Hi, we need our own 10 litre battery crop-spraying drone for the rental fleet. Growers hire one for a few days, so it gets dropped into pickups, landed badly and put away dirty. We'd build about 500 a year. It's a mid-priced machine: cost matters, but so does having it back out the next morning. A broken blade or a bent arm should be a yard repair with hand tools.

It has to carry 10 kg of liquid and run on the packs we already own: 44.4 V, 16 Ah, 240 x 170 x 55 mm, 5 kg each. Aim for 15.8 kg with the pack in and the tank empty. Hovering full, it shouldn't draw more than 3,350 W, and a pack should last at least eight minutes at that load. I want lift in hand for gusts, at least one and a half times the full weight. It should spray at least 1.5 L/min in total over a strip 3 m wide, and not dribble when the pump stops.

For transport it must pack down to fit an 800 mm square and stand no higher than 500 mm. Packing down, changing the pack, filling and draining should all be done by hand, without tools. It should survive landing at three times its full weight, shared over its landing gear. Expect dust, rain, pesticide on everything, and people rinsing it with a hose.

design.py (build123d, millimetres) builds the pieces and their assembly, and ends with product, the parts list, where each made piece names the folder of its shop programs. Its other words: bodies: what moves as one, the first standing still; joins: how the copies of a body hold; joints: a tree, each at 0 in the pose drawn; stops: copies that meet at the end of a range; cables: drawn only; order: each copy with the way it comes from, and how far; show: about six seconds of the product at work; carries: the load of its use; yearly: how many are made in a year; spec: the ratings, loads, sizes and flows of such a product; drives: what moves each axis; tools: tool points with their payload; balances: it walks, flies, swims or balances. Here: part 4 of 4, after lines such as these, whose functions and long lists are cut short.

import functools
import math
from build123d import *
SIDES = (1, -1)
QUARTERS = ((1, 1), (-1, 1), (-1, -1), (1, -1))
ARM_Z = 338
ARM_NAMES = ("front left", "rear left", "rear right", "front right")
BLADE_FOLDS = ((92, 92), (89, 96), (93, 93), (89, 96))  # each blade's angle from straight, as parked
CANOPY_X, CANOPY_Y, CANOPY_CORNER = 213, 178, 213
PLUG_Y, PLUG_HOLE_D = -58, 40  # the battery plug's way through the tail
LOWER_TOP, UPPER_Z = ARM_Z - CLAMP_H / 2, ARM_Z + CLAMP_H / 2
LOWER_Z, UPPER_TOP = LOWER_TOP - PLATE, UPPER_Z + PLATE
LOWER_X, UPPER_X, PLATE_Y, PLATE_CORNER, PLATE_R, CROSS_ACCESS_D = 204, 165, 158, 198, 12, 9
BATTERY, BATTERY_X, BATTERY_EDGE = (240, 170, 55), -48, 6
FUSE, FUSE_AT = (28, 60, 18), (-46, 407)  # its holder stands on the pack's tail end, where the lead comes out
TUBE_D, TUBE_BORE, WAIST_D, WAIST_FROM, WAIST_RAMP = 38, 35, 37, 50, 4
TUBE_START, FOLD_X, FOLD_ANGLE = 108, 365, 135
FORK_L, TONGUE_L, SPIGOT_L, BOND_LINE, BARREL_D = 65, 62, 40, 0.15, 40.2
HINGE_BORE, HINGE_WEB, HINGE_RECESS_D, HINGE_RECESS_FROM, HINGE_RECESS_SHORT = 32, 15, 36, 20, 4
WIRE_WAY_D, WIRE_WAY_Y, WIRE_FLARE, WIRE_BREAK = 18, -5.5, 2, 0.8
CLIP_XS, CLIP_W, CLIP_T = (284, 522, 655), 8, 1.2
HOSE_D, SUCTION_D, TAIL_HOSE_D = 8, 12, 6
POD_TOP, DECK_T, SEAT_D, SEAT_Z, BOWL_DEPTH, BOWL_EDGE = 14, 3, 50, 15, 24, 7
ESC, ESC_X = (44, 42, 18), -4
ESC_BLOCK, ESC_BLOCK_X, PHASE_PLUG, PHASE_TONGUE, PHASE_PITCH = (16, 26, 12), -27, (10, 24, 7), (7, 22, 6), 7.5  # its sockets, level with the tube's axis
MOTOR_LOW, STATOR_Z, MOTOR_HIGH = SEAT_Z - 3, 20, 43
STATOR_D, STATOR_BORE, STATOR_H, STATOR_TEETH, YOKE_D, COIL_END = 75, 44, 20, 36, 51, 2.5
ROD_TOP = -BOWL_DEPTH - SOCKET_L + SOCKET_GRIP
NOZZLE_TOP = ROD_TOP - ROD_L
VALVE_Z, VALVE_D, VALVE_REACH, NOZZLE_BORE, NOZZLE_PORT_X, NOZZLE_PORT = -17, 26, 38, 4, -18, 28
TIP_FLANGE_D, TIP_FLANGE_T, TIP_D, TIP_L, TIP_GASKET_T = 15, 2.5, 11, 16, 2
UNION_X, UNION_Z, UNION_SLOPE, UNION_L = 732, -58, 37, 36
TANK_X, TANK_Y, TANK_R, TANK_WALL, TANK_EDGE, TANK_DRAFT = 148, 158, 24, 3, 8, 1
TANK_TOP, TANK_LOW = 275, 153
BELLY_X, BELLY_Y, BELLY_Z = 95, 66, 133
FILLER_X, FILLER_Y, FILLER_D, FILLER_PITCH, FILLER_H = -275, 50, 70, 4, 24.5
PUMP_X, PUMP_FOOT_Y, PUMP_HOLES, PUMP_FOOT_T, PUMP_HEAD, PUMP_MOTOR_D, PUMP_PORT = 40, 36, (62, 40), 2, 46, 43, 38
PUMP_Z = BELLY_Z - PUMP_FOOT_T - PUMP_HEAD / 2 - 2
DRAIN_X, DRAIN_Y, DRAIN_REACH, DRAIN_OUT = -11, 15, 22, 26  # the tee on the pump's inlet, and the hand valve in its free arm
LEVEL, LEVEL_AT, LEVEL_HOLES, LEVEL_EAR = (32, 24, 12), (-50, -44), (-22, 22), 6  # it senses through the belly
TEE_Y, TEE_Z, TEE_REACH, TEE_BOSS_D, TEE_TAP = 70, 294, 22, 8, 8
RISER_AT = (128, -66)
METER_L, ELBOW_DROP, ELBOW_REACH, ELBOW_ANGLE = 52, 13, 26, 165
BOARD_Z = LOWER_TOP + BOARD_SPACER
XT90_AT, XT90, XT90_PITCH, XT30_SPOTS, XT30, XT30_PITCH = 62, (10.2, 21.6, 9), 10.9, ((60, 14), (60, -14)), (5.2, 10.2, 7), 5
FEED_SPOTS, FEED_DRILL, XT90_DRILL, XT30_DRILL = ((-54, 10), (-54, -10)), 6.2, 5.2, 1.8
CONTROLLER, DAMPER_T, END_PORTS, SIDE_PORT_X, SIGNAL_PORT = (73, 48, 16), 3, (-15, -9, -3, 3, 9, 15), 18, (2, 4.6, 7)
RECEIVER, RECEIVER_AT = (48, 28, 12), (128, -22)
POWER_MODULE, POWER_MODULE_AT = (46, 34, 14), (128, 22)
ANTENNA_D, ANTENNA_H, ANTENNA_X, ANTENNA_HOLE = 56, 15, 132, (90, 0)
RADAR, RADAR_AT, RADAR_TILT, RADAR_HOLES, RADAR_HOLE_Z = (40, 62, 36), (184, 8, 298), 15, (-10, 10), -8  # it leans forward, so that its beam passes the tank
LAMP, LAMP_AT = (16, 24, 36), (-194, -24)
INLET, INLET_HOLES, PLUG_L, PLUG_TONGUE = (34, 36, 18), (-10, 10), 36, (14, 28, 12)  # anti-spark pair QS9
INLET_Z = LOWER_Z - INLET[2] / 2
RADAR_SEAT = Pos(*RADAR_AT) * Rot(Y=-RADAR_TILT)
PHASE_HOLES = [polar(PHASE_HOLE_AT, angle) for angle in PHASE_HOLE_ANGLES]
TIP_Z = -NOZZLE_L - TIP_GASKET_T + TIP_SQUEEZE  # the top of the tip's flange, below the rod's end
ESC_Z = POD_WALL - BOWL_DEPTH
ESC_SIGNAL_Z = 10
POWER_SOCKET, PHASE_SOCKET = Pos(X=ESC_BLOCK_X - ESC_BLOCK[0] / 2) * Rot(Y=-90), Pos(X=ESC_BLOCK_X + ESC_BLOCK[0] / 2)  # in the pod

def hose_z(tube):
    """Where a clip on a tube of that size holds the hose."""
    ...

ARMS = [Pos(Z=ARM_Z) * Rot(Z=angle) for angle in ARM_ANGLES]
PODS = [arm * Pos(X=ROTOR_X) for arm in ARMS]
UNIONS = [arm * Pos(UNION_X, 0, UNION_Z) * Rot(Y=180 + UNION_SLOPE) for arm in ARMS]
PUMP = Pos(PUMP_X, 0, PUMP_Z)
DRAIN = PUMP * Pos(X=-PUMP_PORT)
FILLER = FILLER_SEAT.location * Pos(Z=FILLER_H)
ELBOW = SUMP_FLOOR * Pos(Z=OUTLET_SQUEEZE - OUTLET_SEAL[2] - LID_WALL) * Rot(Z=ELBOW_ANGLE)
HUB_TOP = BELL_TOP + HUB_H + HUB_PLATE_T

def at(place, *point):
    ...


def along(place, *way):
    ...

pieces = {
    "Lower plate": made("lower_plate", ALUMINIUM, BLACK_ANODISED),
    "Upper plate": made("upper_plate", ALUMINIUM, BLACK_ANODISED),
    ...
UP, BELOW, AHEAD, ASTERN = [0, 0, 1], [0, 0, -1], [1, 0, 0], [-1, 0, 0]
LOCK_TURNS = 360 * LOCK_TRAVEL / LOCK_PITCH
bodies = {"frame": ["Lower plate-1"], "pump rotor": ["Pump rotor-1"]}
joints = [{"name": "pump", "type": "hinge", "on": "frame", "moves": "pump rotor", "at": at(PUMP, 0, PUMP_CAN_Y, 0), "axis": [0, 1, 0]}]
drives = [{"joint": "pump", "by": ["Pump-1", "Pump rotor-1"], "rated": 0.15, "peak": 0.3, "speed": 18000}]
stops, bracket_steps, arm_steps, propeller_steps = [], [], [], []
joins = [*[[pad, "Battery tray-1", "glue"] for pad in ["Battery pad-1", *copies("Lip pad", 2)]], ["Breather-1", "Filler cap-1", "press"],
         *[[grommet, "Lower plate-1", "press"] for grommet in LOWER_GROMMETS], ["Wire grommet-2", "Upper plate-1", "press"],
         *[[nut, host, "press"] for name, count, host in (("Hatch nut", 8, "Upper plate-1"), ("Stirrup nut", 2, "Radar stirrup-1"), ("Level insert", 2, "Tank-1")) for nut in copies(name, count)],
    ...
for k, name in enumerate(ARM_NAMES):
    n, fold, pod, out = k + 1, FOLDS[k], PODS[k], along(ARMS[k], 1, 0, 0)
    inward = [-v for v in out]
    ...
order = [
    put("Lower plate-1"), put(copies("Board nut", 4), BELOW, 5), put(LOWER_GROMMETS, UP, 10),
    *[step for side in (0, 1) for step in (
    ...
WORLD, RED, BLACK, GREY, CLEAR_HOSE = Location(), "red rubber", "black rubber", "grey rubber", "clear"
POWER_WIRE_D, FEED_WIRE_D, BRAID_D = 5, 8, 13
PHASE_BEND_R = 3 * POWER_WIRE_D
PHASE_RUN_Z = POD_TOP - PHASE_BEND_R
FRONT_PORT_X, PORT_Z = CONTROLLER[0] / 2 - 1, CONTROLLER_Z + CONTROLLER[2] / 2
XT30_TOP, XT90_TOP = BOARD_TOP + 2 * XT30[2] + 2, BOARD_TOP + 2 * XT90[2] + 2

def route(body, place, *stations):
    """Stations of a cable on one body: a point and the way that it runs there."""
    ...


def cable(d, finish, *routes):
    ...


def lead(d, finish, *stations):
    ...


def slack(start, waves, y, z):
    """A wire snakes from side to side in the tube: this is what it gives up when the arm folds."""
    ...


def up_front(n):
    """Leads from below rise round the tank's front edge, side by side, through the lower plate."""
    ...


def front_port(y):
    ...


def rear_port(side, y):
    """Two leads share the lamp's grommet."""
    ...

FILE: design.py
cables = [
    lead(14, BLACK, (BATTERY_X - BATTERY[0] / 2 - FUSE[2], FUSE_AT[0] - 20, 413, -1, -0.3, 0), (-232, -86, 403, -1, -0.3, -0.5), (-298, -88, 338, -0.15, 0.2, -1), (-LOWER_X - PLUG_L - 8, PLUG_Y, INLET_Z - 2, 1, 0.1, 0),
         (-LOWER_X - PLUG_L, PLUG_Y, INLET_Z - 2, *AHEAD)),
    *[lead(FEED_WIRE_D, colour, (-LOWER_X + INLET[0], PLUG_Y + y, INLET_Z, *AHEAD), (x - 24, y - 6, LOWER_Z - 24, 1, 0.4, 0), (x, y, LOWER_Z - 3, *UP), (x, y, BOARD_Z, *UP)) for (x, y), colour in zip(FEED_SPOTS, (RED, BLACK))],
    lead(4, RED, (*XT30_SPOTS[1], XT30_TOP, *UP), (76, -4, XT30_TOP + 13, 1, 0.8, 0), (POWER_MODULE_AT[0] - POWER_MODULE[0] / 2, 12, LOWER_TOP + 8, 1, 0, -0.3)),
    lead(3.5, GREY, (POWER_MODULE_AT[0], 14, LOWER_TOP + POWER_MODULE[2], *UP), (POWER_MODULE_AT[0] - 20, 8, PORT_Z + 20, *ASTERN), *front_port(3)),
    lead(3, GREY, (*RECEIVER_AT, LOWER_TOP + RECEIVER[2], *UP), (RECEIVER_AT[0] - 20, -18, PORT_Z + 20, *ASTERN), *front_port(-9)),
    lead(3, BLACK, (ANTENNA_X - ANTENNA_D / 2, 0, UPPER_TOP + 9, *ASTERN), (ANTENNA_HOLE[0], 0, UPPER_Z, -0.2, 0, -1), *front_port(-3)),
    lead(3.5, BLACK, at(RADAR_SEAT, 0, RADAR[1] / 2, 6 - RADAR[2]) + [0, 0.8, -1], (RADAR_AT[0], 92, 198, 0, 1, -0.3), (RADAR_AT[0], 136, 212, 0, 0, 1), (RADAR_AT[0] - 8, 92, 240, -0.2, -1, 0.2),
         *up_front(0), *front_port(9)),
    lead(3, GREY, (LEVEL_AT[0] - 8, LEVEL_AT[1] + LEVEL[1] / 2, BELLY_Z - LEVEL[2] / 2, 0, 1, 0), (-BELLY_X, -16, BELLY_Z - 4, *ASTERN), (-TANK_X - 4, -14, TANK_LOW + 6, *UP), (-TANK_X - 4, -10, TANK_TOP - 10, *UP),
         (-TANK_X - 2, 18, TANK_TOP + 12, 0, 1, 0.3), *rear_port(1, 9)),
    lead(3, GREY, (PUMP_X + PUMP_PORT + 22, 13, PUMP_Z, 0, 1, 0), (TANK_X + 4, 56, TANK_LOW - 14, 1, 0.3, 1), *up_front(3), *front_port(-15)),
    lead(4, RED, (PUMP_X + PUMP_MOTOR_D / 2, 72, PUMP_Z, *AHEAD), (TANK_X + 6, 72, TANK_LOW - 22, 1, 0, 1), *up_front(2), (78, 22, XT30_TOP + 14, -1, -0.5, 0), (*XT30_SPOTS[0], XT30_TOP, *BELOW)),
    lead(3, GREY, (PUMP_X + PUMP_MOTOR_D / 2, 64, PUMP_Z, *AHEAD), (TANK_X + 6, 64, TANK_LOW - 22, 1, 0, 1), *up_front(1), *front_port(15)),
    lead(3, GREY, (LAMP_AT[0] + LAMP[0] / 2, LAMP_AT[1], LOWER_Z - 18, *AHEAD), (-160, 15, LOWER_Z - 20, 0.3, 1, 0), *rear_port(-1, 15)),
    # The suction hose lies in a wide loop, so that the sump cap drops out with its strainer while the pump stays.
    lead(SUCTION_D, CLEAR_HOSE, *[at(ELBOW, ELBOW_REACH - depth, 0, -ELBOW_DROP) + along(ELBOW, *AHEAD) for depth in (12, 0)], (-112, 43, 97, *ASTERN), (-150, 5, 104, 0, -1, 0), (-60, -80, PUMP_Z, *AHEAD),
         *[at(DRAIN, DRAIN_X, depth - DRAIN_REACH, 0) + [0, 1, 0] for depth in (-10, 12)]),
    lead(HOSE_D, CLEAR_HOSE, *[at(PUMP, PUMP_PORT + METER_L - depth, 0, 0) + AHEAD for depth in (12, 0)], (TANK_X + 5, -34, TANK_LOW - 22, 0, -1, 1), (TANK_X + 5, RISER_AT[1], TANK_LOW + 40, *UP),
         (TANK_X + 9, RISER_AT[1], TANK_TOP - 7, *UP),
         *[(RISER_AT[0] + end * 5, RISER_AT[1], TEE_Z, *ASTERN) for end in SIDES],
         *[(TEE_REACH - depth, 0, TEE_Z, *ASTERN) for depth in (0, 12)]),
    *[lead(HOSE_D, CLEAR_HOSE, (0, side * (TEE_REACH - 12), TEE_Z, 0, side, 0), (0, side * (TEE_Y - TEE_REACH + 12), TEE_Z, 0, side, 0)) for side in SIDES],
]

for (x, y), name, arm, pod, union_place in zip(QUARTERS, ARM_NAMES, ARMS, PODS, UNIONS):
    outer, beside = f"arm {name}", x * y
    plug_top, plug_back = XT90_TOP - ARM_Z, POWER_SOCKET.position.X - XT90[2] - 2
    for d, colour, start, (wire_y, wire_z), ends in (
            *[(POWER_WIRE_D, colour, route("frame", arm, (XT90_AT, side * XT90_PITCH / 2, plug_top, *UP), (XT90_AT + 15, side * XT90_PITCH / 2, plug_top + 15, *AHEAD)), (WIRE_WAY_Y, 2.7 * side),
               [(plug_back, side * XT90_PITCH / 2, 0, *AHEAD)]) for side, colour in zip(SIDES, (RED, BLACK))],
            (3, GREY, route("frame", WORLD, (SIDE_PORT_X * x, y * (CONTROLLER[1] / 2 - 1), PORT_Z, 0, y, 0), (34 * x, 62 * y, PORT_Z, x, 0.6 * y, 0)), (WIRE_WAY_Y - 4, 0),
             [(along_x, 0, ESC_Z + ESC_SIGNAL_Z, *AHEAD) for along_x in (plug_back, ESC_X - ESC[0] / 2 + 1)])):
        cables.append(cable(d, colour, start, route("frame", arm, *slack(TUBE_START + 8, 2, wire_y, wire_z), (FOLD_X - HINGE_WEB - 10, wire_y, wire_z, *AHEAD)),
                            route(outer, arm, (FOLD_X + HINGE_WEB + 10, wire_y, wire_z, *AHEAD), *slack(FOLD_X + TONGUE_L + SPIGOT_L + 10, 3, wire_y, wire_z)[:-1]), route(outer, pod, *ends)))
    # A stiff braided sleeve takes the three through the fold, and pushes them back into the tubes as it shuts.
    cables.append(cable(BRAID_D, "black fabric", *[route(body, arm, *[(FOLD_X + way * (HINGE_WEB + past), WIRE_WAY_Y, 0, *AHEAD) for past in (25, 10)[::-way]]) for body, way in (("frame", -1), (outer, 1))]))
    # Each phase lead runs along the controller's top, and rises through its grommet in one bend.
    for j, ((hole_x, hole_y), colour) in enumerate(zip(PHASE_HOLES, (RED, "yellow rubber", "blue rubber")), -1):
        cables.append(cable(POWER_WIRE_D, colour, route(outer, pod, (PHASE_SOCKET.position.X + PHASE_PLUG[0], j * PHASE_PITCH, 0, *AHEAD), (hole_x - PHASE_BEND_R, hole_y, PHASE_RUN_Z, *AHEAD),
                                                        (hole_x, hole_y, POD_TOP, *UP), (hole_x, hole_y, STATOR_Z - COIL_END, *UP))))
    cables.append(cable(HOSE_D, CLEAR_HOSE, route("frame", WORLD, *[(x * (TEE_REACH - depth), y * TEE_Y, TEE_Z, x, 0, 0) for depth in (12, 0)]),
                        route("frame", arm, (140, 25 * beside, -40, *AHEAD), (172, 24 * beside, -38, 1, -0.1 * beside, 0.05), (CANOPY_CORNER, 15 * beside, -34, 1, -0.2 * beside, 0.1), *[(CLIP_XS[0] + end * CLIP_W / 2, 0, hose_z(TUBE_D), *AHEAD) for end in (-1, 1)], (CLIP_XS[0] + 26, 0, -28.5, 1, 0, -0.1)),
                        route(outer, arm, (FOLD_X + TONGUE_L + 10, 0, -44, *AHEAD), *[(clip_x + end * CLIP_W / 2, 0, hose_z(WAIST_D), *AHEAD) for clip_x in CLIP_XS[1:] for end in (-1, 1)]),
                        route(outer, union_place, *[(UNION_L / 2 - depth, 0, 0, *ASTERN) for depth in (0, 12)])))
    cables.append(cable(TAIL_HOSE_D, CLEAR_HOSE, route(outer, union_place, *[(depth - UNION_L / 2, 0, 0, *ASTERN) for depth in (12, 0)]),
                        route(outer, pod, (NOZZLE_PORT_X, 0, ROD_TOP - 45, *BELOW), *[(NOZZLE_PORT_X, 0, NOZZLE_TOP + VALVE_Z + NOZZLE_PORT - depth, *BELOW) for depth in (0, 12)])))

FULL_THRUST = 147
TANK_HEAD = 0.02  # bar: the depth of the liquid, and the 5 mbar at which the breather lets pressure out
BLADE_JOINTS = {f"blade {j + 1} {name}": parked for name, folds in zip(ARM_NAMES, BLADE_FOLDS) for j, parked in enumerate(folds)}

product = {
    "name": "10 litre four-rotor crop sprayer",
    "yearly": 500,
    "pieces": pieces,
    "bodies": bodies,
    "joins": joins,
    "joints": joints,
    "stops": stops,
    "drives": drives,
    "tools": [{"on": "Tank-1", "at": [0, 0, (TANK_TOP + TANK_LOW) / 2], "payload_kg": 10}],
    "balances": True,
    "cables": cables,
    "order": order,
    "show": [{"move": BLADE_JOINTS, "seconds": 1.2},
             {"move": {"pump": 2880, **{f"rotor {name}": 2160 for name in ARM_NAMES}}, "seconds": 3.5, "steady": True},
             {"move": {joint: 0 for joint in BLADE_JOINTS}, "seconds": 0.9},
             {"move": {f"lock {name}": LOCK_TURNS for name in ARM_NAMES}, "seconds": 0.7},
             {"move": {f"fold {name}": FOLD_ANGLE for name in ARM_NAMES}, "seconds": 1.5}],
    "carries": [{"on": ["Tank-1"], "newtons": 100}],
    "spec": {"grams": 15800, "size": [None, None, 440], "volts": 44.4, "watts": 3350,
             "flows": [{"of": "water", "bar": TANK_HEAD, "in": at(FILLER, 0, 0, -FILLER_H / 2), "out": at(ELBOW, ELBOW_REACH - 14, 0, -ELBOW_DROP), "bore": 2},
                       {"of": "water", "bar": 3, "in": at(PODS[0], NOZZLE_PORT_X, 0, NOZZLE_TOP - 3), "out": at(PODS[0], 0, 0, NOZZLE_TOP + TIP_Z - TIP_L + 4), "bore": 1}],
             "loads": [{"on": f"Propeller hub-{k + 1}", "newtons": FULL_THRUST, "way": UP, "at": at(pod, 0, 0, HUB_TOP)} for k, pod in enumerate(PODS)]
             + [{"in": copy, "bar": TANK_HEAD} for copy in ("Tank-1", "Filler cap-1", "Sump cap-1")]},
}
